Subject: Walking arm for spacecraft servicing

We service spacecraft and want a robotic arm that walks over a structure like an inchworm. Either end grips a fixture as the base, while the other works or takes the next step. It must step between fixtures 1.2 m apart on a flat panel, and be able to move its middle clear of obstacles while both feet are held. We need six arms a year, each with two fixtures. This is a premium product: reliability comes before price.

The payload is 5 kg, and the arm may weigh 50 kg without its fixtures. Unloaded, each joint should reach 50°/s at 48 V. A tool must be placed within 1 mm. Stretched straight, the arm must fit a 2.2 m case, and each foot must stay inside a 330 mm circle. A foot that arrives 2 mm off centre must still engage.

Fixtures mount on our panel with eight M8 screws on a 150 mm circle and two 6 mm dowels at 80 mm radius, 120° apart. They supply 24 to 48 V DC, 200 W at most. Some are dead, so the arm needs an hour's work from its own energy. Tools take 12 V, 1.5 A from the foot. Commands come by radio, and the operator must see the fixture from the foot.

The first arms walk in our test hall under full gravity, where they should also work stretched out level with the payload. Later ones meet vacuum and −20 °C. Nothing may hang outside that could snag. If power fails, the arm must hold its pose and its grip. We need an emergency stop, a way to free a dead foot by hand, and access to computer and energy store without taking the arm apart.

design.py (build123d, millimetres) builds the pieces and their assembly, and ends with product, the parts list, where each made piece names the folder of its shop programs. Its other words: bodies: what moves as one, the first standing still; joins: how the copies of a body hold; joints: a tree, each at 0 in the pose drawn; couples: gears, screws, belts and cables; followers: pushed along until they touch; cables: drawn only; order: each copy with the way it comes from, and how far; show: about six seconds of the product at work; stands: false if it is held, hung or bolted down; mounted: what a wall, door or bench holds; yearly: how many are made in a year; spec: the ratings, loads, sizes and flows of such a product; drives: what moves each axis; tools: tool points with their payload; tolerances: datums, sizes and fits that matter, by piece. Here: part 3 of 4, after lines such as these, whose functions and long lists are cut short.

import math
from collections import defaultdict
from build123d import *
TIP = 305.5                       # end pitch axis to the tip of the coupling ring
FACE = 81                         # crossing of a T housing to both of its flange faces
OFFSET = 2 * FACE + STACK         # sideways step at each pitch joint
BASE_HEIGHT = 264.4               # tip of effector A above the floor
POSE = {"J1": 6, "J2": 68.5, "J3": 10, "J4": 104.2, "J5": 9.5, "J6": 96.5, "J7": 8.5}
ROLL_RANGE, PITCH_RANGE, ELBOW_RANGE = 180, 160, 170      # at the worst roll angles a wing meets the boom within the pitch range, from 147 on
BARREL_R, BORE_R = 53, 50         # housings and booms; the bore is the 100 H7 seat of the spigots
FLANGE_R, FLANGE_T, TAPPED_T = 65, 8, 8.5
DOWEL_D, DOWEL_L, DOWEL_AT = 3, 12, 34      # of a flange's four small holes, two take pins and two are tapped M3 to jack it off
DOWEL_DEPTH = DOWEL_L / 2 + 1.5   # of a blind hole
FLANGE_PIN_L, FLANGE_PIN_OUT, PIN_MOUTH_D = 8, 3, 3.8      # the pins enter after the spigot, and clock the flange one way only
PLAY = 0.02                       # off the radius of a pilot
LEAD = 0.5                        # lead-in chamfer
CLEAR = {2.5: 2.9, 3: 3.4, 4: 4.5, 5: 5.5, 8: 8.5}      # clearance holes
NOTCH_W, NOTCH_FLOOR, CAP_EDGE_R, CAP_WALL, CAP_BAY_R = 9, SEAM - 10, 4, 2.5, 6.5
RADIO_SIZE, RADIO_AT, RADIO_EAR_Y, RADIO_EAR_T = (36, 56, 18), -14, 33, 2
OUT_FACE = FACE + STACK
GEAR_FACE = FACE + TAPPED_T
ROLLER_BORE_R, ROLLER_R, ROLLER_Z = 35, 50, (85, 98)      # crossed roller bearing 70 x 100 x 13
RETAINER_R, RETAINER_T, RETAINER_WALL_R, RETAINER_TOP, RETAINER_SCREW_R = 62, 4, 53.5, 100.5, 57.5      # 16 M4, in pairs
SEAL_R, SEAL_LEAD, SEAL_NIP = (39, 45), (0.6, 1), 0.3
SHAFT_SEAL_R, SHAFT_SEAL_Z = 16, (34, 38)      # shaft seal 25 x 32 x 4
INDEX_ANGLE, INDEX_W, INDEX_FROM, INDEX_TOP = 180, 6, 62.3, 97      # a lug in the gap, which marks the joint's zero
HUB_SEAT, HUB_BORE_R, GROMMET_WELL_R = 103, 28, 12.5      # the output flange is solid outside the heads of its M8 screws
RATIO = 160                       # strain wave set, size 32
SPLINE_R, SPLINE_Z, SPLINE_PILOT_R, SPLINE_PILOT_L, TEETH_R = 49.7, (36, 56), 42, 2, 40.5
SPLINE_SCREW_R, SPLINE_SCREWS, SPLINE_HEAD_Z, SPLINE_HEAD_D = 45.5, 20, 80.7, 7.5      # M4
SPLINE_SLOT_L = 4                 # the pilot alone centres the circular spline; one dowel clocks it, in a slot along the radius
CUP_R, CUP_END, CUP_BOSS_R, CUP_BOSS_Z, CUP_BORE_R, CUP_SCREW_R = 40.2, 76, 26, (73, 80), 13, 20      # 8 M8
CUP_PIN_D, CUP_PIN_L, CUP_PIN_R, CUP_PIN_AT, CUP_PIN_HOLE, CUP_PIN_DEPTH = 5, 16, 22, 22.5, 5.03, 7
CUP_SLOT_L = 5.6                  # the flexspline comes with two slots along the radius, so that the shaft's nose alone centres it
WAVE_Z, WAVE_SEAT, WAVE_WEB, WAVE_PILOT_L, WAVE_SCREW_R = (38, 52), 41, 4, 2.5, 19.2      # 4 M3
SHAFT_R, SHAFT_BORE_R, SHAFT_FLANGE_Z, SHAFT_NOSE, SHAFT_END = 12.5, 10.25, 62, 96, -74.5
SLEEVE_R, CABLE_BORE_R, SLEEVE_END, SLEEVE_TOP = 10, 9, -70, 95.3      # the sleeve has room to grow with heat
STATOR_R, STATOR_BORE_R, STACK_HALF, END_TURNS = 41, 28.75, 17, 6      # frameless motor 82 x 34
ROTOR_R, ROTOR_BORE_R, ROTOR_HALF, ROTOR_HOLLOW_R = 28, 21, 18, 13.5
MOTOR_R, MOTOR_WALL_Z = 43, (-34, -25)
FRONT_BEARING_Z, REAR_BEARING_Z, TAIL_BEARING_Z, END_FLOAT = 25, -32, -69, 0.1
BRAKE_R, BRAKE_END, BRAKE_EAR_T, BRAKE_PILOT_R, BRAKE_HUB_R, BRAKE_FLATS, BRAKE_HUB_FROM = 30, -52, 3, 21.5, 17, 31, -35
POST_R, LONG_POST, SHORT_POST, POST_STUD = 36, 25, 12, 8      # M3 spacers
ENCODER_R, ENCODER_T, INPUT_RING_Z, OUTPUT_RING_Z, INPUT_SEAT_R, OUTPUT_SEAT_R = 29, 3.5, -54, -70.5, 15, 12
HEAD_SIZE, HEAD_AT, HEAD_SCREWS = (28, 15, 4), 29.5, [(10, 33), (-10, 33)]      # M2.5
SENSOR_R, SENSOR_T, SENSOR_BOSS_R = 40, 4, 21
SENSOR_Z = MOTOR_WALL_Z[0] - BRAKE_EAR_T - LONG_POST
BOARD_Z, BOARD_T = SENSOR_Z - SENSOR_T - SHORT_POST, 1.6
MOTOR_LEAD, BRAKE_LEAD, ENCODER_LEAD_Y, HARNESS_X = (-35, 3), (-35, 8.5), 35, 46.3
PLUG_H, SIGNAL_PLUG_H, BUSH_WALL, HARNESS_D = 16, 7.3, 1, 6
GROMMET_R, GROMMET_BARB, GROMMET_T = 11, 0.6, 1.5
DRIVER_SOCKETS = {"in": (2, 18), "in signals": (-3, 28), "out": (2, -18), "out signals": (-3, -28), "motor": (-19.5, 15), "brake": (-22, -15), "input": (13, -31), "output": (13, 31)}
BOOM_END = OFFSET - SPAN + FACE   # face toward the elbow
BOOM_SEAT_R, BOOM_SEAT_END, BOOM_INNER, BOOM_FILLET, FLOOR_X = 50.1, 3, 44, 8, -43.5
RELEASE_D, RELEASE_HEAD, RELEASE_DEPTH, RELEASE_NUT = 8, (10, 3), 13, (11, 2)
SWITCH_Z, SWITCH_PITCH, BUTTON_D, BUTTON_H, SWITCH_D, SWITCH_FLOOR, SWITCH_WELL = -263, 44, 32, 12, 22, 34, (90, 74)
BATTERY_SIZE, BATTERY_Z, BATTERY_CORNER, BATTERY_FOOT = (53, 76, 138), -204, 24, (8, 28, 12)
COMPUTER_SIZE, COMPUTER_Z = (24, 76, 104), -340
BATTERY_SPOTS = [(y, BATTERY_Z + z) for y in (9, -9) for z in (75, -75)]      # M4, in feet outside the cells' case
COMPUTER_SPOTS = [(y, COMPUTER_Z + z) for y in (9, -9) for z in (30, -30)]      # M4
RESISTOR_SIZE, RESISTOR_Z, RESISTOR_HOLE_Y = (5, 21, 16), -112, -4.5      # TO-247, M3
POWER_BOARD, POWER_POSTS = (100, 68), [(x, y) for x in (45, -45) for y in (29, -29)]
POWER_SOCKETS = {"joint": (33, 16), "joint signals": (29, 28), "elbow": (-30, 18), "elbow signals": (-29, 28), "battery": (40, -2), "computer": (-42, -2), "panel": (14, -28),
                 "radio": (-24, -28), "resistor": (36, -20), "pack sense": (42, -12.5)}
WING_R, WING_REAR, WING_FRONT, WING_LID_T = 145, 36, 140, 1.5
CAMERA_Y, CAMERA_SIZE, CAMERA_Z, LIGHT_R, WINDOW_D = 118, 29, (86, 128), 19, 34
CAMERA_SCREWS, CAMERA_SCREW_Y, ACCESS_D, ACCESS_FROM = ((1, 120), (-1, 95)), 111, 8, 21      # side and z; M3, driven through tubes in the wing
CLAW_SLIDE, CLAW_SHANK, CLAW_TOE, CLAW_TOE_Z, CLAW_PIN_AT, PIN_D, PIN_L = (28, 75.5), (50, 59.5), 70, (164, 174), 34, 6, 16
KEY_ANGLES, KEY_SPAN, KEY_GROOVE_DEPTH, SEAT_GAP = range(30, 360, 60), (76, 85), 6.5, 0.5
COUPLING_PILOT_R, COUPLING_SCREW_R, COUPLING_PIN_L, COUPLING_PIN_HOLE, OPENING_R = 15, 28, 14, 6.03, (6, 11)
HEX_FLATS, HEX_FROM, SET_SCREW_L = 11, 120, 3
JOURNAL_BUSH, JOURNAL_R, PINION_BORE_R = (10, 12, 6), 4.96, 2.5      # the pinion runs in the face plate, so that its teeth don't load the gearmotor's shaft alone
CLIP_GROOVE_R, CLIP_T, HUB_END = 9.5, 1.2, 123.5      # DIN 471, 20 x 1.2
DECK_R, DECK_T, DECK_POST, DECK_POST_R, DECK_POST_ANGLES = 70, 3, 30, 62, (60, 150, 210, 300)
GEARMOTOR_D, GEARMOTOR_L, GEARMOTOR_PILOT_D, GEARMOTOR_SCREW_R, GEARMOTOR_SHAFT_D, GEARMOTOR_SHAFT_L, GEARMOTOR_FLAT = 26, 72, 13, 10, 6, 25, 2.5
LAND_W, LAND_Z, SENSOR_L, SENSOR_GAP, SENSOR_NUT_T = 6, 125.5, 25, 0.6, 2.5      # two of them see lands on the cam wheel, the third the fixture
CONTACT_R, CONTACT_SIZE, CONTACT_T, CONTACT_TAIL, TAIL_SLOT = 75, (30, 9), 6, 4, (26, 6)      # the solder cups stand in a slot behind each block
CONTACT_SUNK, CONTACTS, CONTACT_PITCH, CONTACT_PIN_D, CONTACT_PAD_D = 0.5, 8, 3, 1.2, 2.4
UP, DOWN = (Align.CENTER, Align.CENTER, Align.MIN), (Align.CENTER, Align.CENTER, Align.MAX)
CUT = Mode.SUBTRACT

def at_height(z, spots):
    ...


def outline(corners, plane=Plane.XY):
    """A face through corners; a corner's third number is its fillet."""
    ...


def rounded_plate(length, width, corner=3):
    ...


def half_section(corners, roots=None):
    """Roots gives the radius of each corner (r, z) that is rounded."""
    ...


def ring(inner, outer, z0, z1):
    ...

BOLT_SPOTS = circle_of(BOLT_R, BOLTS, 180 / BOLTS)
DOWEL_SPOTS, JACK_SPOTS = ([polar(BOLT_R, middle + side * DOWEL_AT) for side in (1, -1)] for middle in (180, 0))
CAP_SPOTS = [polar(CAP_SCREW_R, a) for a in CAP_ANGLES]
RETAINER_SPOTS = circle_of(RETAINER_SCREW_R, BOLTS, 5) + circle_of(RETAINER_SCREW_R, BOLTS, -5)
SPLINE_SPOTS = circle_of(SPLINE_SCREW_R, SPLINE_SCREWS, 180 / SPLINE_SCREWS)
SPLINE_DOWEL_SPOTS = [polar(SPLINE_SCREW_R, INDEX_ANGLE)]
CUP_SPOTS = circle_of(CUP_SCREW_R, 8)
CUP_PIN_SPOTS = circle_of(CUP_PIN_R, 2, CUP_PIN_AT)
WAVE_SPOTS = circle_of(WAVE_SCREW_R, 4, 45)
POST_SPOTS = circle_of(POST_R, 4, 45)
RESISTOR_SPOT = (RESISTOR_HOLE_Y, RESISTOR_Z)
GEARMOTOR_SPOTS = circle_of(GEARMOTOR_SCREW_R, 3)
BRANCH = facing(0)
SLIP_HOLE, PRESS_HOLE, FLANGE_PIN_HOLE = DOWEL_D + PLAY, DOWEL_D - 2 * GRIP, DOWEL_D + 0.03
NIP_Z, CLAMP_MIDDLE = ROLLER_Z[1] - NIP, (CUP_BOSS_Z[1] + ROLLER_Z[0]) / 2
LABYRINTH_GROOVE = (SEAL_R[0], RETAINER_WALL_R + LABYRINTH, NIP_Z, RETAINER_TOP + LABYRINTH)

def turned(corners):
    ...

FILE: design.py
def make_roller_ring(outer):
    (z0, z1), between, mid = ROLLER_Z, (ROLLER_BORE_R + ROLLER_R) / 2, sum(ROLLER_Z) / 2
    edge, race = (ROLLER_R, between + 0.05) if outer else (ROLLER_BORE_R, between - 0.05)
    return turned([(edge, z0, 0.6), (edge, z1, 0.6), (race, z1), (race, mid + 3), (race + 3, mid), (race, mid - 3), (race, z0)])


def make_lip_seal():
    """Free sizes: the rim presses on the output flange's hub, the lip in the retainer."""
    inner, lip, top, low = SEAL_R[0] - 0.15, SEAL_R[1] + SEAL_NIP, LABYRINTH_GROOVE[3], ROLLER_Z[1] + 0.5
    return turned([(inner, low), (inner + 2, low), (inner + 2, top - 0.7), (lip - 2.5, top - 0.7), (lip - 0.6, low), (lip, low + 0.4), (lip - 2.1, top), (inner, top, 0.8)])

def make_shaft_seal():
    """Free sizes: the rim presses in the rotor shaft, the lip on the output shaft."""
    (z0, z1), lip, outer = SHAFT_SEAL_Z, SHAFT_R - SEAL_NIP, SHAFT_SEAL_R + 0.1
    return turned([(ROTOR_HOLLOW_R, z0), (outer, z0, 0.3), (outer, z1), (outer - 1.2, z1), (outer - 1.2, z0 + 1), (ROTOR_HOLLOW_R + 0.4, z0 + 1), (lip + 0.7, z1 - 0.3), (lip, z1 - 0.9)])


def make_circular_spline():
    (z0, z1), inner, pilot = SPLINE_Z, TEETH_R + 0.1, SPLINE_PILOT_R - PLAY
    with BuildPart() as spline:
        revolve(half_section([(inner, z0 - SPLINE_PILOT_L), (pilot, z0 - SPLINE_PILOT_L, 0.3), (pilot, z0), (SPLINE_R, z0), (SPLINE_R, z1), (pilot, z1),
                              (pilot, z1 + SPLINE_PILOT_L, 0.3), (inner, z1 + SPLINE_PILOT_L)]), Axis.Z)
        with Locations(*at_height(z0, SPLINE_SPOTS)):
            Cylinder(CLEAR[4] / 2, z1 - z0, align=UP, mode=CUT)
        with BuildSketch(Plane.XY.offset(z1)):
            with Locations(*SPLINE_DOWEL_SPOTS):
                SlotOverall(SPLINE_SLOT_L, SLIP_HOLE, INDEX_ANGLE)
        extrude(amount=-DOWEL_DEPTH, mode=CUT)
    return spline.part


def make_flexspline():
    (z0, z1), inner, mouth = CUP_BOSS_Z, CUP_R - 0.6, SPLINE_Z[0] + 1
    with BuildPart() as cup:
        revolve(half_section([(CUP_BORE_R, z0), (CUP_BOSS_R, z0), (CUP_BOSS_R, CUP_END - 0.6), (inner, CUP_END - 0.6), (inner, mouth), (TEETH_R, mouth), (TEETH_R, SPLINE_Z[1] - 2),
                              (CUP_R, SPLINE_Z[1]), (CUP_R, CUP_END), (CUP_BOSS_R, CUP_END), (CUP_BOSS_R, z1), (CUP_BORE_R, z1)]), Axis.Z)
        with Locations(*at_height(z0, CUP_SPOTS)):
            Cylinder(CLEAR[8] / 2, z1 - z0, align=UP, mode=CUT)
        with BuildSketch(Plane.XY.offset(z0)):
            with PolarLocations(CUP_PIN_R, len(CUP_PIN_SPOTS), CUP_PIN_AT):
                SlotOverall(CUP_SLOT_L, CUP_PIN_D + PLAY)
        extrude(amount=z1 - z0, mode=CUT)
    return cup.part


def make_wave_generator():
    (z0, z1), outer, web, pilot = WAVE_Z, CUP_R - 0.65, WAVE_SEAT + WAVE_WEB, WAVE_SEAT - WAVE_PILOT_L
    with BuildPart() as cam:
        revolve(half_section([(ROTOR_HOLLOW_R, pilot), (SHAFT_SEAL_R - PLAY, pilot, 0.3), (SHAFT_SEAL_R - PLAY, WAVE_SEAT), (26, WAVE_SEAT), (26, z0), (outer, z0, LEAD), (outer, z1, LEAD),
                              (26, z1), (26, web), (ROTOR_HOLLOW_R, web)]), Axis.Z)
        with Locations(*at_height(WAVE_SEAT, WAVE_SPOTS)):
            Cylinder(CLEAR[3] / 2, WAVE_WEB, align=UP, mode=CUT)
    return cam.part


def make_stator():
    end, inner, outer = STACK_HALF + END_TURNS, STATOR_BORE_R + 1.5, STATOR_R - 2
    half = [(STATOR_R, STACK_HALF), (outer, STACK_HALF), (outer, end, 1.5), (inner, end, 1.5), (inner, STACK_HALF), (STATOR_BORE_R, STACK_HALF)]
    return turned(half + [(r, -z, *rest) for r, z, *rest in half[::-1]])


def make_rotor():
    return turned([(ROTOR_BORE_R, -ROTOR_HALF), (ROTOR_R, -ROTOR_HALF), (ROTOR_R, ROTOR_HALF), (ROTOR_BORE_R, ROTOR_HALF, LEAD)])


BRAKE_DISC_R, BRAKE_DISC_Z, BRAKE_BORE_R = 27, (-41, -39), 20.5


def make_brake_body():
    face, (z0, z1) = MOTOR_WALL_Z[0], BRAKE_DISC_Z
    with BuildPart() as brake:
        revolve(half_section([(BRAKE_BORE_R, BRAKE_END), (BRAKE_R, BRAKE_END, 1), (BRAKE_R, face), (BRAKE_PILOT_R - PLAY, face), (BRAKE_PILOT_R - PLAY, face + 1.5), (BRAKE_BORE_R, face + 1.5),
                              (BRAKE_BORE_R, z1 + 0.1), (BRAKE_DISC_R + 0.5, z1 + 0.1), (BRAKE_DISC_R + 0.5, z0 - 0.1), (BRAKE_BORE_R, z0 - 0.1)]), Axis.Z)
        with BuildSketch(Plane.XY.offset(face)):
            with PolarLocations(POST_R - 2, 4, 45):
                SlotCenterToCenter(4, 8)
            with Locations(*POST_SPOTS):
                Circle(CLEAR[3] / 2, mode=CUT)
        extrude(amount=-BRAKE_EAR_T)
    return brake.part


def make_brake_disc():
    (z0, z1), hub = BRAKE_DISC_Z, BRAKE_BORE_R - 0.5
    with BuildPart() as disc:
        revolve(half_section([(0, INPUT_RING_Z), (hub, INPUT_RING_Z), (hub, z0), (BRAKE_DISC_R, z0), (BRAKE_DISC_R, z1), (hub, z1), (hub, BRAKE_HUB_FROM), (0, BRAKE_HUB_FROM)]), Axis.Z)
        with BuildSketch(Plane.XY.offset(INPUT_RING_Z)):
            Circle(BRAKE_HUB_R)
            Rectangle(2 * BRAKE_R, BRAKE_FLATS + 0.1, mode=Mode.INTERSECT)
        extrude(amount=BRAKE_HUB_FROM - INPUT_RING_Z, mode=CUT)
    return disc.part


def make_encoder_ring(bore_r):
    return turned([(bore_r, 0), (bore_r, -ENCODER_T), (ENCODER_R, -ENCODER_T), (ENCODER_R, -1.5), (bore_r + 4, -1.5), (bore_r + 4, 0)] if bore_r > OUTPUT_SEAT_R else
                  [(bore_r, 0), (bore_r, -ENCODER_T), (bore_r + 4, -ENCODER_T), (bore_r + 4, -2), (ENCODER_R, -2), (ENCODER_R, 0)])


def make_read_head():
    with BuildPart() as head:
        with Locations((0, HEAD_AT)):
            Box(*HEAD_SIZE, align=UP)
        with Locations(*HEAD_SCREWS):
            Cylinder(CLEAR[2.5] / 2, HEAD_SIZE[2], align=UP, mode=CUT)
    return head.part


def make_plug(columns):
    """A two-row header of 3 mm pitch with its latched plug in it, the board at z = 0."""
    with BuildPart() as plug:
        Box(3 * columns + 3.6, 7.4, 9, align=UP)
        Box(3 * columns + 0.8, 6.8, PLUG_H, align=UP)
        with Locations((0, 3.8, 5)):
            Box(3.4, 1.6, 9, align=UP)
    return plug.part


def make_signal_plug():
    """A header of twelve ways at 1.25 mm with its latched plug in it, the board at z = 0."""
    with BuildPart() as plug:
        Box(18.25, 4.25, 4.2, align=UP)
        Box(16.25, 4.15, SIGNAL_PLUG_H, align=UP)
    return plug.part


def make_pack_plug():
    with BuildPart() as plug:
        extrude(outline([(-5.1, -2.6), (5.1, -2.6, 2.4), (5.1, 2.6, 2.4), (-5.1, 2.6)]), PLUG_H, dir=(0, 0, 1))
    return plug.part


def make_bush(hole_r, length):
    """Lines a hole for a cable; its collar stands on z = 0."""
    inner, outer = hole_r - BUSH_WALL, hole_r - 0.05
    return turned([(inner, -length), (outer, -length, 0.3), (outer, 0), (hole_r + 2, 0), (hole_r + 2, 1.5, 0.5), (inner, 1.5, 0.8)])


def make_grommet():
    """Slit, so that it goes round a finished lead. It snaps into the wall of a hole and grips the harness; its collar stands on z = 0."""
    bore, wall, barb = HARNESS_D / 2 - 0.1, ROLLER_Z[1] - SHAFT_NOSE - 0.3, CABLE_BORE_R + GROMMET_BARB
    return turned([(bore, -wall - GROMMET_T, 0.8), (CABLE_BORE_R - 0.5, -wall - GROMMET_T), (barb, -wall), (CABLE_BORE_R, -wall), (CABLE_BORE_R, 0), (GROMMET_R, 0), (GROMMET_R, GROMMET_T, 0.5),
                   (bore, GROMMET_T, 0.8)])


def make_battery():
    high, wide, long = BATTERY_SIZE
    with BuildPart() as pack:
        extrude(Pos(FLOOR_X + high / 2, 0, BATTERY_Z) * rounded_plate(high, wide, BATTERY_CORNER), long / 2, both=True)
        with Locations((FLOOR_X, 0, BATTERY_Z)):
            Box(*BATTERY_FOOT[:2], long + 2 * BATTERY_FOOT[2], align=(Align.MIN, Align.CENTER, Align.CENTER))
        with Locations(Plane.YZ.offset(FLOOR_X)), Locations(*BATTERY_SPOTS):
            Cylinder(4 / 2, BATTERY_FOOT[0], align=UP, mode=CUT)
    return pack.part


def make_brake_resistor():
    with BuildPart() as resistor:
        with Locations((FLOOR_X, 0, RESISTOR_Z)):
            Box(*RESISTOR_SIZE, align=(Align.MIN, Align.CENTER, Align.CENTER))
        with Locations(Plane.YZ.offset(FLOOR_X)), Locations(RESISTOR_SPOT):
            Cylinder(3.6 / 2, RESISTOR_SIZE[0], align=UP, mode=CUT)
    return resistor.part


COMPUTER_TOP = FLOOR_X + COMPUTER_SIZE[0]
POWER_POST_SPOTS = [(y, COMPUTER_Z + x) for x, y in POWER_POSTS]


def make_computer():
    high, wide, long = COMPUTER_SIZE
    half = [(FLOOR_X, 20), (FLOOR_X + 14, wide / 2), (COMPUTER_TOP, wide / 2)]
    with BuildPart() as case:
        extrude(outline(half + [(x, -y) for x, y in half[::-1]], Plane.XY.offset(COMPUTER_Z)), long / 2, both=True)
        with Locations(Plane.YZ.offset(FLOOR_X)), Locations(*COMPUTER_SPOTS):
            Cylinder(4 / 2, 8, align=UP, mode=CUT)
        with Locations(Plane.YZ.offset(COMPUTER_TOP)), Locations(*POWER_POST_SPOTS):
            Cylinder(3 / 2, POST_STUD + 1, align=DOWN, mode=CUT)
    return case.part


def make_radio():
    with BuildPart() as radio:
        Box(*RADIO_SIZE, align=UP)
        Box(12, 2 * RADIO_EAR_Y + 10, RADIO_EAR_T, align=UP)
        with Locations((0, RADIO_EAR_Y), (0, -RADIO_EAR_Y)):
            Cylinder(CLEAR[3] / 2, RADIO_EAR_T, align=UP, mode=CUT)
    return radio.part


SWITCH_DEPTH = 16


def make_button():
    """Mushroom switch for a 22 mm panel hole, the panel's face at z = 0."""
    with BuildPart() as button:
        revolve(outline([(0, -SWITCH_DEPTH), (SWITCH_D / 2, -SWITCH_DEPTH), (SWITCH_D / 2, 0), (BUTTON_D / 2, 0, 1.5), (BUTTON_D / 2, BUTTON_H, 4), (0, BUTTON_H + 1)], Plane.XZ), Axis.Z)
    return button.part


def make_button_nut():
    return turned([(SWITCH_D / 2, 0), (14, 0), (14, 4, 0.5), (SWITCH_D / 2, 4)])


def make_release_button():
    """Push button for an 8 mm panel hole, the panel's face at z = 0."""
    across, high = RELEASE_HEAD
    return turned([(0, -RELEASE_DEPTH), (RELEASE_D / 2, -RELEASE_DEPTH, LEAD), (RELEASE_D / 2, 0), (across / 2, 0), (across / 2, high / 2, LEAD), (across / 4, high / 2), (across / 4, high, LEAD), (0, high)])


def make_release_nut():
    across, high = RELEASE_NUT
    return turned([(RELEASE_D / 2, 0), (across / 2, 0), (across / 2, high, LEAD), (RELEASE_D / 2, high)])


def make_lamp():
    with BuildPart() as lamp:
        revolve(outline([(0, 0), (2.9, 0), (2.9, 1), (2.5, 1), (2.5, 8.6, 2.4), (0, 8.6)], Plane.XZ), Axis.Z)
    return lamp.part


def make_camera():
    """Camera with its lens in a ring light, on the axis."""
    (z0, z1), front = CAMERA_Z, WING_FRONT - 0.5
    with BuildPart() as camera:
        with Locations((0, 0, z0)):
            Box(CAMERA_SIZE, CAMERA_SIZE, z1 - z0, align=UP)
        revolve(half_section([(0, z1), (LIGHT_R, z1, 1), (LIGHT_R, front), (12, front), (12, front + 2), (9.5, front + 2), (7, front - 1), (0, front)]), Axis.Z)
        for side, z in CAMERA_SCREWS:
            for y in (CAMERA_SCREW_Y - CAMERA_Y, CAMERA_Y - CAMERA_SCREW_Y):
                with Locations(Plane((side * CAMERA_SIZE / 2, y, z), z_dir=(side, 0, 0))):
                    Cylinder(3 / 2, 5, align=DOWN, mode=CUT)
    return camera.part


def make_gearmotor():
    with BuildPart() as motor:
        revolve(half_section([(0, -GEARMOTOR_L), (11, -GEARMOTOR_L, 1), (11, -32), (GEARMOTOR_D / 2, -32, LEAD), (GEARMOTOR_D / 2, 0), (GEARMOTOR_PILOT_D / 2, 0), (GEARMOTOR_PILOT_D / 2, 2),
                              (GEARMOTOR_SHAFT_D / 2 + 0.05, 2), (GEARMOTOR_SHAFT_D / 2 + 0.05, -8), (0, -8)]), Axis.Z)
        with Locations(*GEARMOTOR_SPOTS):
            Cylinder(3 / 2, 6, align=DOWN, mode=CUT)
    return motor.part


def make_gearmotor_shaft():
    with BuildPart() as shaft:
        with Locations((0, 0, -7.9)):
            Cylinder(GEARMOTOR_SHAFT_D / 2 - 0.01, GEARMOTOR_SHAFT_L + 7.9, align=UP)
        with Locations((GEARMOTOR_FLAT + 1, 0, 6)):
            Box(2, GEARMOTOR_SHAFT_D, 20, align=UP, mode=CUT)
    return shaft.part


def make_latch_sensor():
    return turned([(0, -SENSOR_L), (5 / 2, -SENSOR_L, 0.4), (5 / 2, 0, 0.4), (0, 0)])


def make_sensor_nut():
    with BuildPart() as nut:
        with BuildSketch():
            RegularPolygon(8 / 2, 6, major_radius=False)
        extrude(amount=SENSOR_NUT_T)
        revolve(half_section([(5 / 2, 0), (4.7, 0, 0.6), (4.7, SENSOR_NUT_T, 0.6), (5 / 2, SENSOR_NUT_T)]), Axis.Z, mode=Mode.INTERSECT)
    return nut.part


def make_pinion_bush():
    bore, outside, length = JOURNAL_BUSH
    return turned([(bore / 2, 0, 0.3), (outside / 2 + 0.015, 0), (outside / 2 + 0.015, length, LEAD), (bore / 2, length)])


def make_circlip():
    with BuildPart() as clip:
        revolve(ring(CLIP_GROOVE_R, 11.8, 0, CLIP_T), Axis.Z, 335)
    return clip.part


def contact_body():
    """The moulding of a block of contacts, its face at z = 0, with solder cups behind."""
    with BuildPart() as body:
        with BuildSketch():
            SlotOverall(*CONTACT_SIZE, rotation=90)
        extrude(amount=-CONTACT_T)
        with Locations((0, 0, -CONTACT_T)), GridLocations(0, CONTACT_PITCH, 1, CONTACTS):
            Cylinder(0.9, CONTACT_TAIL, align=DOWN)
    return body.part


def make_contact_block():
    with BuildPart() as block:
        add(contact_body())
        with GridLocations(0, CONTACT_PITCH, 1, CONTACTS):
            Cylinder(CONTACT_PIN_D / 2, SEAT_GAP + 2 * CONTACT_SUNK, align=UP)
        chamfer(block.edges().group_by(Axis.Z)[-1], CONTACT_PIN_D / 4)
    return block.part


def make_pad_block():
    with BuildPart() as block:
        add(contact_body())
        with BuildSketch(), GridLocations(0, CONTACT_PITCH, 1, CONTACTS):
            Circle(CONTACT_PAD_D / 2 + 0.2)
            Circle(CONTACT_PAD_D / 2, mode=CUT)
        extrude(amount=-0.8, mode=CUT)
    return block.part


# ================================================================ the pieces
AL, TI, WHITE = "aluminium 7075-T6", "titanium grade 2", "white paint"


def made(name, material, finish):
    return {"folder": name.lower().replace(" ", "_"), "material": material, "finish": finish}


def bought(name, grams, finish, material="stainless steel 420", threads=()):
    return {"bought": name, "grams": grams, "finish": finish, "material": material, **({"threads": list(threads)} if threads else {})}


def thread(d, start, end, male=False, pitch=None):
    return {"male": male, "d": d, "pitch": pitch or {3: 0.5, 4: 0.7}[d], "from": list(start), "to": list(end)}


def spacer(length):
    return bought(f"aluminium hexagon spacer M3 x {length}, male and female", round(0.07 * length, 1), "aluminium", "aluminium 6061-T6",
                  [thread(3, (0, 0, 0), (0, 0, -POST_STUD), True), thread(3, (0, 0, length), (0, 0, length - POST_STUD))])


GEAR_SET = "strain wave reducer component set, size 32, 160:1, 484 N m repeated peak"      # ordered with a slim circular spline, its holes and slot finished, and a hollow wave generator
MOTOR = "frameless brushless motor 82 x 34, 48 V, 3.3 N m at 13 A, 10 N m peak, with temperature sensor"
BRAKE = "spring-applied brake 60 x 18, 3 N m, 24 V 7 W"
ROLLER = "crossed roller bearing RB7013, 70 x 100 x 13"
GEARMOTOR = "geared DC motor 26 mm, 12 V 1.5 A, 439:1, 4 N m"
BUTTON_THREAD = [thread(SWITCH_D, (0, 0, 0), (0, 0, -10), True, 1)]
pieces = {
    "T housing": made("T housing", AL, WHITE),
    "Rear cap": made("Rear cap", AL, WHITE),
    "Radio box": made("Radio box", AL, WHITE),
    "Radio lid": made("Radio lid", "ABS", "white plastic"),
    "Upper shell": made("Upper shell", AL, WHITE),
    "Lower shell": made("Lower shell", AL, WHITE),
    "Lamp hatch": made("Lamp hatch", "PA12", WHITE),
    "Switch hatch": made("Switch hatch", "PA12", WHITE),
    "Port cover": made("Port cover", "aluminium 6061-T6", "black aluminium"),
    "Switch guard": made("Switch guard", "aluminium 6061-T6", "aluminium"),
    "Gear housing": made("Gear housing", AL, WHITE),
    "Bearing retainer": made("Bearing retainer", "alloy steel 42CrMo4", "nickel"),
    "Output flange": made("Output flange", AL, WHITE),
    "Clamp plate": made("Clamp plate", "alloy steel 42CrMo4", "nickel"),
    "Output shaft": made("Output shaft", AL, "dark grey aluminium"),
    "Cable sleeve": made("Cable sleeve", "acetal (POM)", "white plastic"),
    "Bearing plate": made("Bearing plate", AL, "aluminium"),
    "Motor housing": made("Motor housing", AL, "aluminium"),
    "Rotor shaft": made("Rotor shaft", TI, "titanium"),
    "Sensor plate": made("Sensor plate", AL, "aluminium"),
    "Driver board": made("Driver board", "FR4", "green plastic"),
    "Power board": made("Power board", "FR4", "green plastic"),
    "Radio power board": made("Radio power board", "FR4", "green plastic"),
    "Latch board": made("Latch board", "FR4", "green plastic"),
    "Wing lamp board": made("Wing lamp board", "FR4", "green plastic"),
    "Boom lamp board": made("Boom lamp board", "FR4", "green plastic"),
    "Shroud": made("Shroud", "PA12", WHITE),
    "Wing lid": made("Wing lid", "aluminium 6061-T6", WHITE),
    "Release cover": made("Release cover", "PA12", WHITE),
    "Camera saddle": made("Camera saddle", "aluminium 6061-T6", "aluminium"),
    "Latch frame": made("Latch frame", AL, "aluminium"),
    "Face plate": made("Face plate", AL, "dark grey aluminium"),
    "Coupling ring": made("Coupling ring", TI, "titanium"),
    "Claw": made("Claw", "stainless steel 420", "stainless steel"),
    "Claw keeper": made("Claw keeper", "aluminium 6061-T6", "dark grey aluminium"),
    "Cam roller": made("Cam roller", "stainless steel 420", "stainless steel"),
    "Cam wheel": made("Cam wheel", "alloy steel 42CrMo4", "nickel"),
    "Pinion": made("Pinion", "alloy steel 42CrMo4", "nickel"),
    "Latch deck": made("Latch deck", "aluminium 6061-T6", "aluminium"),
    "Fixture": made("Fixture", TI, "black titanium"),
    "Circular spline": bought(GEAR_SET, 390, "steel"),
    "Flexspline": bought(GEAR_SET, 135, "steel"),
    "Wave generator": bought(GEAR_SET, 280, "steel"),
    "Stator": bought(MOTOR, 640, "copper", "electrical steel M270-35A"),
    "Rotor": bought(MOTOR, 230, "dark grey steel"),
    "Brake body": bought(BRAKE, 190, "blackened steel"),
    "Brake disc": bought(BRAKE, 45, "steel"),
    "Roller outer ring": bought(ROLLER, 190, "steel"),
    "Roller inner ring": bought(ROLLER, 160, "steel"),
    "Front bearing outer": bought("sealed ball bearing 6809-2RS, 45 x 58 x 7", 24, "steel"),
    "Front bearing inner": bought("sealed ball bearing 6809-2RS, 45 x 58 x 7", 16, "steel"),
    "Rear bearing outer": bought("sealed ball bearing 6807-2RS, 35 x 47 x 7", 17, "steel"),
    "Rear bearing inner": bought("sealed ball bearing 6807-2RS, 35 x 47 x 7", 12, "steel"),
    "Tail bearing outer": {"bought": "BEARING 6805"},
    "Tail bearing inner": {"bought": "BEARING 6805"},
    "Wheel bearing outer": {"bought": "BEARING 6804"},
    "Wheel bearing inner": {"bought": "BEARING 6804"},
    "Lip seal": bought("FKM lip seal 78 x 90 x 2.5, lip outward", 3, "black rubber", "rubber"),
    "Shaft seal": bought("FKM shaft seal 25 x 32 x 4", 2, "black rubber", "rubber"),
    "Input encoder ring": bought("magnetic ring for a 19-bit absolute encoder, 58 x 30", 22, "blackened steel"),
    "Output encoder ring": bought("magnetic ring for a 19-bit absolute encoder, 58 x 24", 26, "blackened steel"),
    "Read head": bought("read head of a 19-bit absolute encoder, 5 V, with lead", 4, "black plastic", "PBT-GF30"),
    "Harness plug": bought("keyed header and plug, Micro-Fit 3.0, 4 ways of 8.5 A", 1.5, "black plastic", "PA6-GF30"),
    "Signal plug": bought("keyed header and plug, JST GH, 12 ways of 1 A", 0.7, "white plastic", "PA6-GF30"),
    "Motor plug": bought("keyed header and plug, Micro-Fit 3.0, 8 ways of 8.5 A", 2.5, "black plastic", "PA6-GF30"),
    "Supply plug": bought("keyed header and plug, XT30, 15 A", 2, "yellow plastic", "PA6"),
    "Pack plug": bought("keyed header and plug, XT30, 15 A", 2, "yellow plastic", "PA6"),
    "Shaft bush": bought("slit FKM strain-relief grommet for an 18 mm hole and a 6 mm cable", 2, "black rubber", "rubber"),
    "Wing bush": bought("cable bush for a 14 mm hole", 0.4, "black plastic", "PA6"),
    "Deck spacer": spacer(DECK_POST),
    "Long spacer": spacer(LONG_POST),
    "Short spacer": spacer(SHORT_POST),
    "Battery": bought("lithium-ion pack 10S2P, 36 V 7 Ah, with protection board, balancer, 10k thermistor, and 12 V 10 W heater with thermal cut-out", 1100, "blue plastic", "PC-ABS V0",
                      [thread(4, (FLOOR_X, y, z), (FLOOR_X + BATTERY_FOOT[0], y, z)) for y, z in BATTERY_SPOTS]),
    "Brake resistor": bought("power resistor TO-247, 22 ohm 140 W, insulated, with lead", 7, "black plastic", "PPS-GF40"),
    "Computer": bought("computer module with EtherCAT master and two-port junction, two Ethernet and two single-pair ports, I2C, 12 V 10 W, in a heat-spreading case",
                       260, "black aluminium", "aluminium 6061-T6",
                       [thread(4, (FLOOR_X, y, z), (FLOOR_X + 8, y, z)) for y, z in COMPUTER_SPOTS]
                       + [thread(3, (COMPUTER_TOP, y, z), (COMPUTER_TOP - POST_STUD - 1, y, z)) for y, z in POWER_POST_SPOTS]),
    "Radio": bought("wireless Ethernet module with patch antennas, 12 V 3 W", 60, "aluminium", "aluminium 6061-T6"),
    "Stop button": bought("latching mushroom stop switch 22 mm, two contacts that open, 60 V 1 A", 25, "#b0101c plastic", "PC", BUTTON_THREAD),
    "Power button": bought("latching power switch 22 mm, 60 V 1 A", 25, "#b0101c plastic", "PC", BUTTON_THREAD),
    "Button nut": bought("panel nut M22 x 1", 2, "black plastic", "PA6-GF30", [thread(SWITCH_D, (0, 0, 0), (0, 0, 4), False, 1)]),
    "Release button": bought("momentary push button 8 mm, one contact that closes, 24 V 0.5 A", 4, "aluminium", "aluminium 6061-T6", [thread(RELEASE_D, (0, 0, 0), (0, 0, -7), True, 0.75)]),
    "Release nut": bought("panel nut M8 x 0.75", 0.7, "nickel", "brass C360", [thread(RELEASE_D, (0, 0, 0), (0, 0, RELEASE_NUT[1]), False, 0.75)]),
    "Red lamp": bought("LED 5 mm, red, 10 mA", 0.3, "#ff2020 plastic", "PC"),
    "Green lamp": bought("LED 5 mm, green, 10 mA", 0.3, "#70e030 plastic", "PC"),
    "Blue lamp": bought("LED 5 mm, blue, 10 mA", 0.3, "#2060ff plastic", "PC"),
    "Camera": bought("camera 29 x 29 with lens and ring light, 100BASE-T1 Ethernet, 12 V 3 W", 95, "black aluminium", "aluminium 6061-T6",
                     [thread(3, (side * CAMERA_SIZE / 2, way * (CAMERA_Y - CAMERA_SCREW_Y), z), (side * (CAMERA_SIZE / 2 - 5), way * (CAMERA_Y - CAMERA_SCREW_Y), z))
                      for side, z in CAMERA_SCREWS for way in (1, -1)]),
    "Gearmotor": bought(GEARMOTOR, 170, "steel", threads=[thread(3, (x, y, 0), (x, y, -6)) for x, y in GEARMOTOR_SPOTS]),
    "Gearmotor shaft": bought(GEARMOTOR, 7, "steel"),
    "Latch sensor": bought("inductive sensor M5 x 0.5, 1.5 mm range on all metals, 12 V, with lead", 5, "stainless steel", "stainless steel 303", [thread(5, (0, 0, 0), (0, 0, -SENSOR_L), True, 0.5)]),
    "Sensor nut": {"bought": "ISO4035 M5x0.5", "finish": "stainless steel"},
    "Pinion bush": bought("plain bush 10 x 12 x 6, dry running", 1.5, "brass", "phosphor bronze"),
    "Circlip": bought("circlip DIN 471, 20 x 1.2", 1.3, "blackened steel", "spring steel"),
    "Contact block": bought("spring contact block, 8 gold-plated pins of 5 A, 1.4 mm stroke, with solder cups", 5, "gold", "PPS-GF40"),
    "Pad block": bought("contact pad block, 8 gold-plated pads of 5 A with solder cups", 5, "gold", "PPS-GF40"),
    # All pins are the hardened ones of ISO 8734, which have the same sizes
    "Dowel": {"bought": f"ISO2338 {DOWEL_D}x{DOWEL_L}"},
    "Flange pin": {"bought": f"ISO2338 {DOWEL_D}x{FLANGE_PIN_L}"},
    "Cup pin": {"bought": f"ISO2338 {CUP_PIN_D}x{CUP_PIN_L}"},
    "Claw pin": {"bought": f"ISO2338 {PIN_D}x{PIN_L}"},
    "Coupling pin": {"bought": f"ISO2338 {PIN_D}x{COUPLING_PIN_L}"},
}
SCREWS = {"Flange screw": ("ISO4762", 5, 16), "Flange bolt": ("ISO4017", 5, 16), "Spline screw": ("ISO4762", 4, 55), "Screw M4x10": ("ISO4762", 4, 10),
          "Cup screw": ("ISO4762", 8, 40), "Cap screw": ("ISO4762", 3, 16), "Screw M3x12": ("ISO4762", 3, 12), "Screw M3x10": ("ISO4762", 3, 10),
          "Screw M3x8": ("ISO4762", 3, 8), "Screw M3x6": ("ISO4762", 3, 6), "Screw M2.5x8": ("ISO4762", 2.5, 8), "Lid screw": ("ISO7380", 3, 8),
          "Floor screw": ("ISO10642", 4, 10), "Plate screw": ("ISO10642", 4, 18), "Keeper screw": ("ISO10642", 3, 8), "Set screw": ("ISO4026", 3, SET_SCREW_L),
          "Wing screw": ("TAPPING", 2.9, 9.5)}
# The screws of gear set and retainer are class 12.9; those of the flanges are 10.9 at 8 N m, and carry the torque by friction; the others are A4-80.
# The circular spline's screws are tightened crosswise to 5 N m, and carry its torque by friction; its seat on the gear housing is bare and degreased.
# The flexspline's screws are tightened crosswise to 42 N m; its boss, the clamp plate and the output flange's unpainted hub are degreased where they meet.
# Every screw and spacer in metal is set with thread locker. Gears, seals, cam grooves, rollers and the claws' channels get PFPE grease with MoS2.
# The motors' jackets, and both faces of each camera saddle, get a thermal compound that bears vacuum.
SCREW_FINISH = {"Spline screw": "blackened steel", "Cup screw": "blackened steel", "Screw M4x10": "nickel", "Flange screw": "nickel", "Flange bolt": "nickel"}
pieces.update({name: {"bought": f"{standard} {'' if standard == 'TAPPING' else 'M'}{d}x{length}",
                      "finish": SCREW_FINISH.get(name, "stainless steel")} for name, (standard, d, length) in SCREWS.items()})


# ================================================================ where the links stand
def turn(angle):
    return Rot(0, 0, angle)


def up(z):
    return Pos(0, 0, z)


FLIP = Rot(180, 0, 0)
# The frame of an output flange that is bolted to a branch, to a barrel, or of a boom's elbow end.
ON_BRANCH = Location(Plane((OFFSET, 0, 0), x_dir=(0, -1, 0), z_dir=(-1, 0, 0)))
ON_BARREL = up(OFFSET) * FLIP
AT_BOOM_END = up(BOOM_END + OUT_FACE) * FLIP
OUT_1 = up(BASE_HEIGHT + TIP) * FLIP
ROLL_A = OUT_1 * turn(-90 - POSE["J1"])
OUT_2 = ROLL_A * ON_BRANCH
PITCH_A = OUT_2 * turn(-90 - POSE["J2"])
OUT_3 = PITCH_A * ON_BRANCH
BOOM_A = OUT_3 * turn(180 - POSE["J3"])
ELBOW_A = BOOM_A * AT_BOOM_END * ON_BRANCH.inverse()
OUT_4 = ELBOW_A * ON_BARREL
ELBOW_B = OUT_4 * turn(180 + POSE["J4"])
BOOM_B = ELBOW_B * ON_BRANCH * AT_BOOM_END.inverse()
OUT_5 = BOOM_B * turn(POSE["J5"])
PITCH_B = OUT_5 * ON_BRANCH.inverse()
OUT_6 = PITCH_B * turn(90 - POSE["J6"])
ROLL_B = OUT_6 * ON_BRANCH.inverse()
OUT_7 = ROLL_B * turn(-90 + POSE["J7"])
EFFECTOR_A, EFFECTOR_B = OUT_1 * up(OUT_FACE), OUT_7 * up(OUT_FACE)

LINKS = ["effector A", "roll A", "pitch A", "boom A", "boom B", "pitch B", "roll B", "effector B"]
# Each joint: the frames of its housing and of its output. Up to the elbow the housing is on the far link, from there on the near one.
AXES = {"J1": (ROLL_A, OUT_1), "J2": (PITCH_A, OUT_2), "J3": (BOOM_A, OUT_3), "J4": (ELBOW_B, OUT_4), "J5": (BOOM_B, OUT_5), "J6": (PITCH_B, OUT_6), "J7": (ROLL_B, OUT_7)}
SENSE = {"J1": 1, "J2": 1, "J3": 1, "J4": -1, "J5": 1, "J6": -1, "J7": 1}
# Rated: 3.3 N m x 160 x 0.7 from the motor; over a whole cycle the gear bears a mean of 281. Peak: the gear's repeated peak. Speed: 1730 rpm / 160.
# Only on Earth, stretched out level with its payload, does the arm ask more than the rated torque of the pitch joint at its base.
RATED, PEAK, SPEED = 368, 484, 64.9

placed, bodies = defaultdict(list), {link: [] for link in LINKS}
joins, joints, couples, followers, drives, cables, covers = [], [], [], [], [], [], []
X, Y, Z, BACK = (1, 0, 0), (0, 1, 0), (0, 0, 1), (0, 0, -1)


def point(frame, p=(0, 0, 0)):
    return [round(v, 4) for v in (frame * Pos(*p)).position]


def heading(frame, way=Z):
    return [round(v, 7) for v in ((frame * Pos(*way)).position - frame.position).normalized()]


def place(name, frame, body):
    placed[name].append(frame)
    bodies.setdefault(body, []).append(f"{name}-{len(placed[name])}")
    return bodies[body][-1]


def join(how, first, *others):
    joins.extend([first, other, how] for other in others)


def put(copies, frame=None, way=Z, travel=0):
    step = {"put": [copies] if isinstance(copies, str) else list(copies)}
    return {**step, "from": heading(frame, way), "travel": travel} if frame else step


def group(name, steps, frame, way, travel):
    return [{"group": name, "steps": steps}, put("@" + name, frame, way, travel)]


def screw_in(name, face, spots, body):
    """Screws that bear on the plane z = 0 of a frame, driven from +z."""
    return put([place(name, face * Pos(x, y), body) for x, y in spots], face, Z, SCREWS[name][2] + 1)


def dowels(frame, z, spots, body, host, way):
    """Pins pressed half way into a face."""
    pins = [place("Dowel", frame * Pos(*spot, z - DOWEL_L / 2), body) for spot in spots]
    join("press", host, *pins)
    return put(pins, frame, way, DOWEL_L)


def flange_pins(frame, face, way, spots, body, host):
    """The two pins of a flange, pressed home in blind holes; way is up or down from its face."""
    pins = [place("Flange pin", frame * Pos(*spot, face) * (Location() if way == Z else FLIP) * up(FLANGE_PIN_OUT - FLANGE_PIN_L), body) for spot in spots]
    join("press", host, *pins)
    return put(pins, frame, way, FLANGE_PIN_L)


def flange_screws(frame, body, crowded=lambda x, y: False, aside=Y):
    """The eight screws of a flange whose face is at z = FACE. They come in from the side; under a barrel or neck only a spanner reaches them."""
    steps = []
    for name, tight in (("Flange screw", False), ("Flange bolt", True)):
        for side in (1, -1):
            spots = [(x, y) for x, y in BOLT_SPOTS if crowded(x, y) == tight and side * (x * aside[0] + y * aside[1]) > 0]
            path = [[(SCREWS[name][2] + 1) * v for v in heading(frame, BACK)], [side * 2 * FLANGE_R * v for v in heading(frame, aside)]]
            steps += [{"put": [place(name, frame * Pos(x, y, FACE - FLANGE_T) * FLIP, body) for x, y in spots], "path": path}] if spots else []
    return steps


def barrel_screws(frame, body):
    return flange_screws(frame, body, lambda x, y: x > BORE_R)

def branch_screws(frame, body):
    return flange_screws(frame * Location(BRANCH), body, lambda x, y: abs(y) > BORE_R, X)


def cable(d, finish, *stops):
    """A cable through stops (body, frame, point, heading)."""
    cables.append({"d": d, "finish": finish, "through": [[body, point(frame, p), heading(frame, way)] for body, frame, p, way in stops]})


def along(body, frame, *stops):
    return [(body, frame, p, way) for p, way in stops]


def backward(stops):
    return [(body, frame, p, tuple(-v for v in way)) for body, frame, p, way in stops[::-1]]


def u_turn(start, end):
    """Half a circle from one point to another at the same height, bulging toward -z."""
    (x0, y0, z), (x1, y1) = start, end
    return [(start, BACK), (((x0 + x1) / 2, (y0 + y1) / 2, z - math.hypot(x1 - x0, y1 - y0) / 2), (x1 - x0, y1 - y0, 0)), ((x1, y1, z), Z)]


def tails(body, frame, start, way, into, *plugs):
    """The bare wires from the end of the harness's sleeve to its supply and signal plugs, which they enter along "into". They lie side by side, as flat bands."""
    for d, plug in zip(WIRE_D, plugs):
        across = Vector(plug) - Vector(start)
        across -= Vector(into) * across.dot(Vector(into))
        turn_r = 3 * d + 0.2
        crest = Vector(plugs[0]).dot(Vector(into)) - 3 * WIRE_D[0] - 0.2
        top = Vector(plug) + Vector(into) * (crest - Vector(plug).dot(Vector(into)))
        begin = Vector(start) + across.normalized() * (HARNESS_D - d) / 2 * 0.6
        bend = [(tuple(top - across + across.normalized() * (turn_r + (HARNESS_D - d) * 0.3)), tuple(across))] if Vector(way).dot(Vector(into)) else []
        cable(d, "white rubber", *along(body, frame, (tuple(begin), way), *bend, (tuple(top - across.normalized() * turn_r), tuple(across)), (plug, into)))


def fitted_board(name, piece, frame, sockets, plugs, body, travel=20):
    """Places a board whose underside is the plane z = 0 of a frame, and its plugs (socket, piece, angle); gives the steps of its group."""
    board = place(piece, frame, body)
    soldered = [place(plug, frame * Pos(*sockets[at], BOARD_T) * turn(angle), body) for at, plug, angle in plugs]
    join("solder", board, *soldered)
    return group(name, [put(board), put(soldered, frame, Z, 5)], frame, Z, travel)


# ================================================================ joints
BEND, WIRE_D = 20, (1.6, 1)
BOARD_TOP = BOARD_Z - BOARD_T
OVER_PLUG = PLUG_H + HARNESS_D / 2
PLUG_Z, SMALL_PLUG_Z = BOARD_TOP - OVER_PLUG, BOARD_TOP - 6


def harness_plugs(*names, angle=0):
    return [plug for name in names for plug in ((name, "Harness plug", angle), (name + " signals", "Signal plug", angle))]


def socket(name):
    x, y = DRIVER_SOCKETS[name]
    return x, -y


def sides(name):
    """The links that carry a joint's housing and its output."""
    k = int(name[1])
    return (LINKS[k], LINKS[k - 1]) if k <= 4 else (LINKS[k - 1], LINKS[k])


def drive_unit(name):
    """Places one joint, and gives the steps that build it."""
    (frame, out), (link, driven), spin, k = AXES[name], sides(name), name + " rotor", int(name[1])
    fixed = lambda piece, at=Location(): place(piece, frame * at, link)
    fast = lambda piece, at=Location(): place(piece, frame * at, spin)
    slow = lambda piece, at=Location(): place(piece, out * at, driven)
    front, rear = (lambda copies, travel: put(copies, frame, Z, travel)), (lambda copies, travel: put(copies, frame, BACK, travel))

    housing, stator, plate, spline, gear_housing, retainer, brake, sensor_plate = map(fixed, (
        "Motor housing", "Stator", "Bearing plate", "Circular spline", "Gear housing", "Bearing retainer", "Brake body", "Sensor plate"))
    shaft, rotor, wave, disc, shaft_seal = map(fast, ("Rotor shaft", "Rotor", "Wave generator", "Brake disc", "Shaft seal"))
    flexspline, tube, sleeve, clamp, flange, seal = map(slow, ("Flexspline", "Output shaft", "Cable sleeve", "Clamp plate", "Output flange", "Lip seal"))
    cup_pins = [slow("Cup pin", Pos(x, y, CLAMP_MIDDLE - CUP_PIN_L / 2)) for x, y in CUP_PIN_SPOTS]
    roller = fixed("Roller outer ring"), slow("Roller inner ring")
    nose = fixed("Front bearing outer", up(FRONT_BEARING_Z)), fast("Front bearing inner", up(FRONT_BEARING_Z))
    heel = fixed("Rear bearing outer", up(REAR_BEARING_Z)), fast("Rear bearing inner", up(REAR_BEARING_Z))
    tail = fixed("Tail bearing outer", up(TAIL_BEARING_Z)), slow("Tail bearing inner", up(TAIL_BEARING_Z))
    input_ring, output_ring = fast("Input encoder ring", up(INPUT_RING_Z)), slow("Output encoder ring", up(OUTPUT_RING_Z))
    head_seats = up(SENSOR_Z), up(SENSOR_Z - SENSOR_T) * FLIP
    heads = [fixed("Read head", seat) for seat in head_seats]
    long_posts = [fixed("Long spacer", Pos(x, y, MOTOR_WALL_Z[0] - BRAKE_EAR_T) * FLIP) for x, y in POST_SPOTS]
    short_posts = [fixed("Short spacer", Pos(x, y, SENSOR_Z - SENSOR_T) * FLIP) for x, y in POST_SPOTS]
    board = fitted_board(name + " driver", "Driver board", frame * up(BOARD_Z) * FLIP, DRIVER_SOCKETS, [*harness_plugs("in", "out"), ("motor", "Motor plug", 0)], link)
    grommets = slow("Shaft bush", up(ROLLER_Z[1])), fixed("Shaft bush", up(BOARD_TOP) * FLIP)
    join("snap", grommets[0], flange)
    join("snap", grommets[1], board[0]["steps"][0]["put"][0])
    join("glue", housing, stator)
    join("glue", shaft, rotor, input_ring)
    join("glue", tube, output_ring)
    join("press", shaft, nose[1], heel[1], shaft_seal)
    join("press", flange, roller[1], seal)
    join("press", clamp, *cup_pins)
    join("press", sensor_plate, tail[0])
    covers.append(rear(grommets[1], 15))

    steps = [put(housing), front(stator, 60),
             *group(name + " rotor set", [put(shaft), rear(rotor, 80), front(nose, 25), rear(heel, 40), front(shaft_seal, 10)], frame, Z, 95),
             front(plate, 25), front(wave, 10), screw_in("Screw M3x10", frame * up(WAVE_SEAT + WAVE_WEB), WAVE_SPOTS, spin),
             front(spline, 25), front(tube, 135), front(sleeve, 170), front(flexspline, 65),
             *group(name + " gear housing", [put(gear_housing), dowels(frame, SPLINE_Z[1], SPLINE_DOWEL_SPOTS, link, gear_housing, BACK)], frame, Z, 50),
             screw_in("Spline screw", frame * up(SPLINE_HEAD_Z), SPLINE_SPOTS, link), *group(name + " clamp", [put(clamp), front(cup_pins, CUP_PIN_L)], frame, Z, 25),
             *group(name + " retainer", [put(retainer), rear(roller, 15)], frame, Z, 15),
             screw_in("Screw M4x10", frame * up(GEAR_FACE + RETAINER_T), RETAINER_SPOTS, link), *group(name + " flange", [put(flange), rear(seal, 20)], frame, Z, 20),
             screw_in("Cup screw", out * up(HUB_SEAT), CUP_SPOTS, driven), front(grommets[0], 15),
             flange_pins(out, OUT_FACE, Z, DOWEL_SPOTS, driven, flange), flange_pins(frame, FACE, BACK, DOWEL_SPOTS, link, gear_housing),
             rear([brake, disc], 45), rear(long_posts, POST_STUD + 1), rear(input_ring, 25),
             *group(name + " sensors", [put(sensor_plate), front(tail, 10), front(heads[0], 5), screw_in("Screw M2.5x8", frame * head_seats[0] * up(HEAD_SIZE[2]), HEAD_SCREWS, link),
                                        rear(heads[1], 5), screw_in("Screw M2.5x8", frame * head_seats[1] * up(HEAD_SIZE[2]), HEAD_SCREWS, link)], frame, BACK, 25),
             rear(short_posts, POST_STUD + 1), rear(output_ring, 12), *board, screw_in("Screw M3x6", frame * up(BOARD_TOP) * FLIP, POST_SPOTS, link)]

    limit, posed = ROLL_RANGE if k % 2 else ELBOW_RANGE if k == 4 else PITCH_RANGE, SENSE[name] * POSE[name]
    joints.append({"name": name, "type": "hinge", "on": LINKS[k - 1], "moves": LINKS[k], "at": point(frame), "axis": heading(frame, BACK if k <= 4 else Z),
                   "range": [-limit - posed, limit - posed]})
    joints.append({"name": spin, "type": "hinge", "on": link, "moves": spin, "at": point(frame), "axis": heading(frame)})
    couples.append({"follows": spin, "drive": name, "ratio": -RATIO, "between": [wave, flexspline], "unit": True})
    drives.append({"joint": name, "by": [stator, rotor], "rated": RATED, "peak": PEAK, "speed": SPEED, "brake": True})

    cable(4, "red rubber", *along(link, frame, ((*MOTOR_LEAD, -STACK_HALF - END_TURNS), BACK), ((*MOTOR_LEAD, BOARD_TOP - 2), BACK),
                                  ((*socket("motor"), BOARD_TOP - PLUG_H - 2), tuple(Vector(socket("motor")) - Vector(MOTOR_LEAD)))))
    cable(2, "yellow rubber", *along(link, frame, ((-BRAKE_R + 1.5, BRAKE_LEAD[1], BRAKE_END + 8), (-1, 0, 0)), ((*BRAKE_LEAD, BRAKE_END + 1.5), BACK),
                                     *u_turn((*BRAKE_LEAD, SMALL_PLUG_Z - 2), socket("brake"))))
    for side, z, plug in ((1, SENSOR_Z, "input"), (-1, SENSOR_Z - SENSOR_T - HEAD_SIZE[2], "output")):
        cable(2, "grey rubber", *along(link, frame, ((0, side * ENCODER_LEAD_Y, z), BACK), *u_turn((0, side * ENCODER_LEAD_Y, SMALL_PLUG_Z), socket(plug))))
    return steps


def driver_tails(name, port, start):
    plugs = (*socket(port), BOARD_TOP - PLUG_H), (*socket(port + " signals"), BOARD_TOP - SIGNAL_PLUG_H)
    tails(sides(name)[0], AXES[name][0], start, BACK, Z, *plugs)


def through_shaft(name):
    """The harness from the grommet in a joint's output flange, down its hollow shaft, to the one in its driver. It twists only between the two."""
    (frame, out), (link, driven), end = AXES[name], sides(name), (0, 0, BOARD_TOP - PLUG_H / 2)
    driver_tails(name, "out", end)
    return [(driven, out, (0, 0, ROLLER_Z[1]), BACK), (link, frame, end, BACK)]


def out_of_branch(name):
    """The harness from a driver toward the master, beside its motor and out through the branch of its housing."""
    start = (HARNESS_X, 0, BOARD_TOP - PLUG_H / 2)
    driver_tails(name, "in", start)
    return along(sides(name)[0], AXES[name][0], (start, Z), ((HARNESS_X, 0, -25), Z), ((HARNESS_X + 25, 0, 0), X))


def t_joint(name):
    """A T housing with its joint; the cap goes on when the harness is plugged in."""
    frame, link = AXES[name][0], sides(name)[0]
    steps = [put(place("T housing", frame, link)), *group(name + " drive", drive_unit(name), frame, Z, 170), *barrel_screws(frame, link)]
    covers.extend([put(place("Rear cap", frame, link), frame, BACK, 25), screw_in("Cap screw", frame * up(NOTCH_FLOOR) * FLIP, CAP_SPOTS, link)])
    return steps


# ================================================================ booms
POWER_TOP = COMPUTER_TOP + SHORT_POST + BOARD_T
POWER_PLUG_X = POWER_TOP + OVER_PLUG


def power_socket(name, x=POWER_PLUG_X):
    along_boom, across = POWER_SOCKETS[name]
    return x, -across, COMPUTER_Z + along_boom


def lamp_set(name, board_name, seat, pitch, colours, host, body):
    """A board with three lamps, which stand along z on the plane of a seat, and are glued into their holes."""
    frame = seat * turn(90)
    board = place(board_name, frame * up(-BOARD_T), body)
    lamps = [place(f"{colour} lamp", frame * Pos(k * pitch, 0), body) for k, colour in zip((-1, 0, 1), colours)]
    join("solder", board, *lamps)
    join("glue", host, *lamps)
    return {"group": name, "steps": [put(board), put(lamps, frame, Z, 5)]}
